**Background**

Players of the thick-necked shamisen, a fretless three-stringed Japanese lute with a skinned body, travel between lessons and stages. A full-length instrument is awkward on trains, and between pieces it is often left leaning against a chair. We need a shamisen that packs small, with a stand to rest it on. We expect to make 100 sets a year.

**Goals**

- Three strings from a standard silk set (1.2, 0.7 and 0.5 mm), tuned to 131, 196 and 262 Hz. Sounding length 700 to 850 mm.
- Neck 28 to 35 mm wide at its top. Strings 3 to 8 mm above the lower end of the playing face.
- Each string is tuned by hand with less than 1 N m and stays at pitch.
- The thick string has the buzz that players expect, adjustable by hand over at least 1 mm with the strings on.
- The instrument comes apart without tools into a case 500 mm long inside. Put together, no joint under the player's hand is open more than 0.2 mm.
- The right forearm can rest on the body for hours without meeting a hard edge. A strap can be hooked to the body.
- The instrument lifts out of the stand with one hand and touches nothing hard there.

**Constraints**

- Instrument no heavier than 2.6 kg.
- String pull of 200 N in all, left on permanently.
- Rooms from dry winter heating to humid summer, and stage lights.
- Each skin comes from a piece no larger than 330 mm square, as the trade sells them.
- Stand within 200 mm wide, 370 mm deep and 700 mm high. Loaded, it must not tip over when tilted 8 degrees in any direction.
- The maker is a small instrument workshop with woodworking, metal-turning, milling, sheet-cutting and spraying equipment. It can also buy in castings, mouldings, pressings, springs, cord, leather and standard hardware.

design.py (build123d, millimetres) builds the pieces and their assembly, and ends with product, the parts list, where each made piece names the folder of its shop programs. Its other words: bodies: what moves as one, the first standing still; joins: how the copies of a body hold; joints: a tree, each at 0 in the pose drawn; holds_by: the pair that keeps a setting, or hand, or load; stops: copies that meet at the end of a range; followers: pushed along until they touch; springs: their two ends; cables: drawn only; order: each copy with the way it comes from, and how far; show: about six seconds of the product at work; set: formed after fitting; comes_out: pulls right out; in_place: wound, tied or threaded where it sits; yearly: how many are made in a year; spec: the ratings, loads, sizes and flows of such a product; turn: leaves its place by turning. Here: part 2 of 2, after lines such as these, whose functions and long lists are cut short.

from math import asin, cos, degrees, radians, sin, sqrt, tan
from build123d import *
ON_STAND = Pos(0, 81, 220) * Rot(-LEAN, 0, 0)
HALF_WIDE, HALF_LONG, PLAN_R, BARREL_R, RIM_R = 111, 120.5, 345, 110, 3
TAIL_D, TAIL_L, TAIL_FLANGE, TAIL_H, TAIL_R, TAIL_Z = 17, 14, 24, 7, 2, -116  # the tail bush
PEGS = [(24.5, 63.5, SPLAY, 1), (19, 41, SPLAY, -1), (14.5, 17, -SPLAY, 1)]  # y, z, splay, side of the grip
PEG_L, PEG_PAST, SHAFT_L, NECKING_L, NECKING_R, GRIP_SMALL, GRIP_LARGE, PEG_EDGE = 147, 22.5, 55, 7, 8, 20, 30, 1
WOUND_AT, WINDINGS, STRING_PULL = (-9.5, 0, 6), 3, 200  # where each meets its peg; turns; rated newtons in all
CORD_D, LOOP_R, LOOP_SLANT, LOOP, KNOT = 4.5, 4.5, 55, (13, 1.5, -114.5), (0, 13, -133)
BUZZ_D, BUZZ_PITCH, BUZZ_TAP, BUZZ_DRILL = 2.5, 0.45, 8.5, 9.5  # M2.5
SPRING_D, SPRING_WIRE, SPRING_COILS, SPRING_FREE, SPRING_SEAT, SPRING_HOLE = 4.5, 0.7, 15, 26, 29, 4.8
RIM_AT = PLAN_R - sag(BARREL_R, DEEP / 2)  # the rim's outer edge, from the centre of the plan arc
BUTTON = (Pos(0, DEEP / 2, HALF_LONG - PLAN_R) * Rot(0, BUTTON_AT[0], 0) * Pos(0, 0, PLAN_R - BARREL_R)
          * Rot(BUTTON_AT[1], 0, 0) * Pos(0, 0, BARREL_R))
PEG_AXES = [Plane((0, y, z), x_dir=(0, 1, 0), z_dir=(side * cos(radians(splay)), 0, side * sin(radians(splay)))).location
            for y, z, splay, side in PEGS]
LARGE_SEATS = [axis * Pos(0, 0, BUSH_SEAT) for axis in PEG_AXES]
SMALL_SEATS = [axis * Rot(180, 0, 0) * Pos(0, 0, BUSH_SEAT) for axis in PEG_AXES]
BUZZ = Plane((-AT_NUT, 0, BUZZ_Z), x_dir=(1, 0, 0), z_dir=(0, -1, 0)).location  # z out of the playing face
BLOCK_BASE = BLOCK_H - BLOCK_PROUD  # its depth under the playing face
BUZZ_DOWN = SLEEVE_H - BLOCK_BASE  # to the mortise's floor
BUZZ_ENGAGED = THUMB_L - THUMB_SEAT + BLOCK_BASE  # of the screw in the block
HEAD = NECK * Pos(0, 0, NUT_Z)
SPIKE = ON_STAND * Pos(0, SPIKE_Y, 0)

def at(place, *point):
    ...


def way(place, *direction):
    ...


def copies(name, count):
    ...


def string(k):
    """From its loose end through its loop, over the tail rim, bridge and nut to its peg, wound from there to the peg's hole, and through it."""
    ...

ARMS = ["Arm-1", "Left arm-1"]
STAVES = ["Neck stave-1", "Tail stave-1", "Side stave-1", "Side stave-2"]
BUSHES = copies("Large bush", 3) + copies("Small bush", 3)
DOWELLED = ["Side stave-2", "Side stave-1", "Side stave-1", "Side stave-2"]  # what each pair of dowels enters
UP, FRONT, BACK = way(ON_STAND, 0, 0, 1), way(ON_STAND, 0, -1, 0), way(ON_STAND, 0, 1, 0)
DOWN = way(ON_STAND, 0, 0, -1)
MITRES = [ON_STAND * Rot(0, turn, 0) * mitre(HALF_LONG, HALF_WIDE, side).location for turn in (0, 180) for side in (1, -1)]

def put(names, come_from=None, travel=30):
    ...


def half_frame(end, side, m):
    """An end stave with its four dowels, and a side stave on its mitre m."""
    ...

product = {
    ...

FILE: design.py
    "joins": [
        *[[name, "Base-1", "glue"] for name in copies("Foot", 4) + ARMS + ["Post-1"]],
        *[[name, ARMS[k // 2], "glue"] for k, name in enumerate(copies("Cradle felt", 4))],
        ["Fork-1", "Post-1", "glue"], ["Fork felt-1", "Fork-1", "glue"],
        *[[end, side, "glue"] for end in STAVES[:2] for side in STAVES[2:]],
        *[[f"Dowel-{k + 1}", name, "glue"] for k in range(8) for name in (STAVES[k // 4], DOWELLED[k // 2])],
        *[[name, stave_name, "glue"] for name in ("Front skin-1", "Back skin-1") for stave_name in STAVES],
        ["Tail bush-1", "Tail stave-1", "glue"], ["Ferrule-1", "Spike-1", "glue"], ["Spike-1", "Lower neck-1", "glue"],
        # Dry wedges, each fitted to its own mate and waxed: pushed home and parted by hand, and kept shut by the strings
        ["Spike-1", "Neck stave-1", "press"], ["Middle neck-1", "Lower neck-1", "press"], ["Upper neck-1", "Middle neck-1", "press"],
        *[[name, "Head-1", "glue"] for name in BUSHES + ["Upper neck-1", "Nut-1", "Buzz sleeve-1"]],
        ["Saddle-1", "Bridge-1", "glue"],  # the bridge has no join: the strings press it on the skin with 12 N
        ["Tailpiece-1", "Ferrule-1", "tie"],  # its eye is only hooked on, and the strings keep it there
        ["Neck cord-1", "Lower neck-1", "tie"], ["Spike cord-1", "Tail bush-1", "tie"],
        ["Neck cord-1", "Arm cover-1", "sew"], ["Spike cord-1", "Arm cover-1", "sew"],
        *[["Tail stave-1", name, "rests"] for name in copies("Cradle felt", 4)]],  # and the neck leans on the fork's felt
    "joints": [
        *[{"name": f"peg {k + 1}", "type": "turn-slide", "on": "instrument", "moves": f"peg {k + 1}", "at": at(HEAD * axis, 0, 0, 0),
           "axis": way(HEAD * axis, 0, 0, 1), "range": {"slide": [0, SHAFT_L], "turn": [-1800, 1800]}, "comes_out": True,
           "holds_by": [f"Peg-{k + 1}", f"Large bush-{k + 1}"]} for k, axis in enumerate(PEG_AXES)],
        {"name": "buzz", "type": "slide", "on": "instrument", "moves": "buzz block", "at": at(HEAD * BUZZ, 0, 0, 0), "axis": BACK,
         "range": [-BLOCK_BASE, BUZZ_DOWN], "comes_out": True},
        # The spring loads thread and collar with 19 N, and their friction keeps the setting
        {"name": "set buzz", "type": "screw", "on": "buzz block", "moves": "buzz screw", "at": at(HEAD * BUZZ, 0, 0, 0), "axis": FRONT, "pitch": BUZZ_PITCH,
         "range": [360 * mm / BUZZ_PITCH for mm in (-BUZZ_ENGAGED - 1, BUZZ_DOWN)], "comes_out": True, "holds_by": ["Thumb screw-1", "Buzz block-1"]}],
    "followers": [{"joint": "buzz", "between": ["Thumb screw-1", "Head-1"], "toward": -1}],
    "stops": [{"joint": "buzz", "at": BUZZ_DOWN, "between": ["Buzz block-1", "Head-1"]}],
    "springs": [{"copy": "Buzz spring-1", "from": ["instrument", at(HEAD * BUZZ, 0, 0, -SPRING_SEAT)], "to": ["buzz block", at(HEAD * BUZZ, 0, 0, -BLOCK_BASE)]}],
    "cables": [string(k) for k in range(3)],
    "order": [
        put("Base-1"), put(copies("Foot", 4), [0, 0, -1]), put(ARMS + ["Post-1"], [0, 0, 1]), put(copies("Screw", 6), [0, 0, -1], 50),
        put("Fork-1", FRONT), put(["Screw-7", "Screw-8"], BACK, 50), put("Fork felt-1", FRONT, 60), put(copies("Cradle felt", 4), UP),
        {"group": "shamisen", "steps": [
            {"group": "heel", "steps": [put("Lower neck-1"), put("Spike-1", DOWN, 60), put("Ferrule-1", DOWN, 50)]},  # the neck stave is fitted to it
            *half_frame("Neck stave-1", "Side stave-2", 0),
            {"group": "tail half", "steps": half_frame("Tail stave-1", "Side stave-1", 2)}, put("@tail half", way(MITRES[1], 0, 0, 1), 60),
            put("Tail bush-1", DOWN), put("Strap button-1", way(ON_STAND * BUTTON, 0, 0, 1)), put("Button screw-1", way(ON_STAND * BUTTON, 0, 0, 1)),
            put("Front skin-1", FRONT), put("Back skin-1", BACK),
            put("@heel", UP, 290),
            put("Middle neck-1", UP, 70),
            {"group": "top", "steps": [
                put("Head-1"), *[put(name, way(HEAD * seat, 0, 0, 1)) for name, seat in zip(BUSHES, LARGE_SEATS + SMALL_SEATS)],
                put("Nut-1", FRONT), put("Buzz sleeve-1", FRONT), put("Buzz spring-1", FRONT), put("Buzz block-1", FRONT),
                put("Thumb screw-1", BACK, 40), put("Upper neck-1", DOWN, 40)]}, put("@top", UP, 70),
            *[put(f"Peg-{k + 1}", way(HEAD * axis, 0, 0, 1), 60) for k, axis in enumerate(PEG_AXES)],
            put("Arm cover-1", [-1, 0, 0], 60), {"put": ["Neck cord-1", "Spike cord-1"], "in_place": "tied"}, put("Tailpiece-1", DOWN, 40),
            {"group": "bridge", "steps": [put("Bridge-1"), put("Saddle-1", FRONT)]}, put("@bridge", FRONT)]},
        put("@shamisen", way(ON_STAND, 0, -1, 1), 150)],
    "spec": {"size": [None, None, 1020],
             "work": [{"drive": "set buzz", "by": "finger", "out": "buzz", "travel": BUZZ_DOWN + 1, "newtons": 1}],
             "loads": [{"on": "Head-1", "newtons": STRING_PULL, "way": DOWN, "at": at(HEAD, 0, 0, 0)},
                       {"on": "Tail stave-1", "newtons": STRING_PULL, "way": UP, "at": at(ON_STAND, 0, RIM_R, PLAN_R - RIM_AT - HALF_LONG)},
                       {"on": "Ferrule-1", "newtons": STRING_PULL, "way": FRONT, "at": at(SPIKE, 0, 0, TAIL_Z - TAIL_H - CORD_D / 2)},
                       *[{"joint": f"peg {k}.turn", "newton_metres": 0.3} for k in (1, 2, 3)]]},
    "show": [{"move": {f"peg {k + 1}.turn": 180 * side for k, (*_, side) in enumerate(PEGS)}, "seconds": 1},
             *[{"move": {f"peg {k}.turn": 0}, "seconds": 1.1} for k in (1, 2, 3)],
             {"move": {"set buzz": 1080}, "seconds": 0.9}, {"move": {"set buzz": -240}, "seconds": 1}],
}
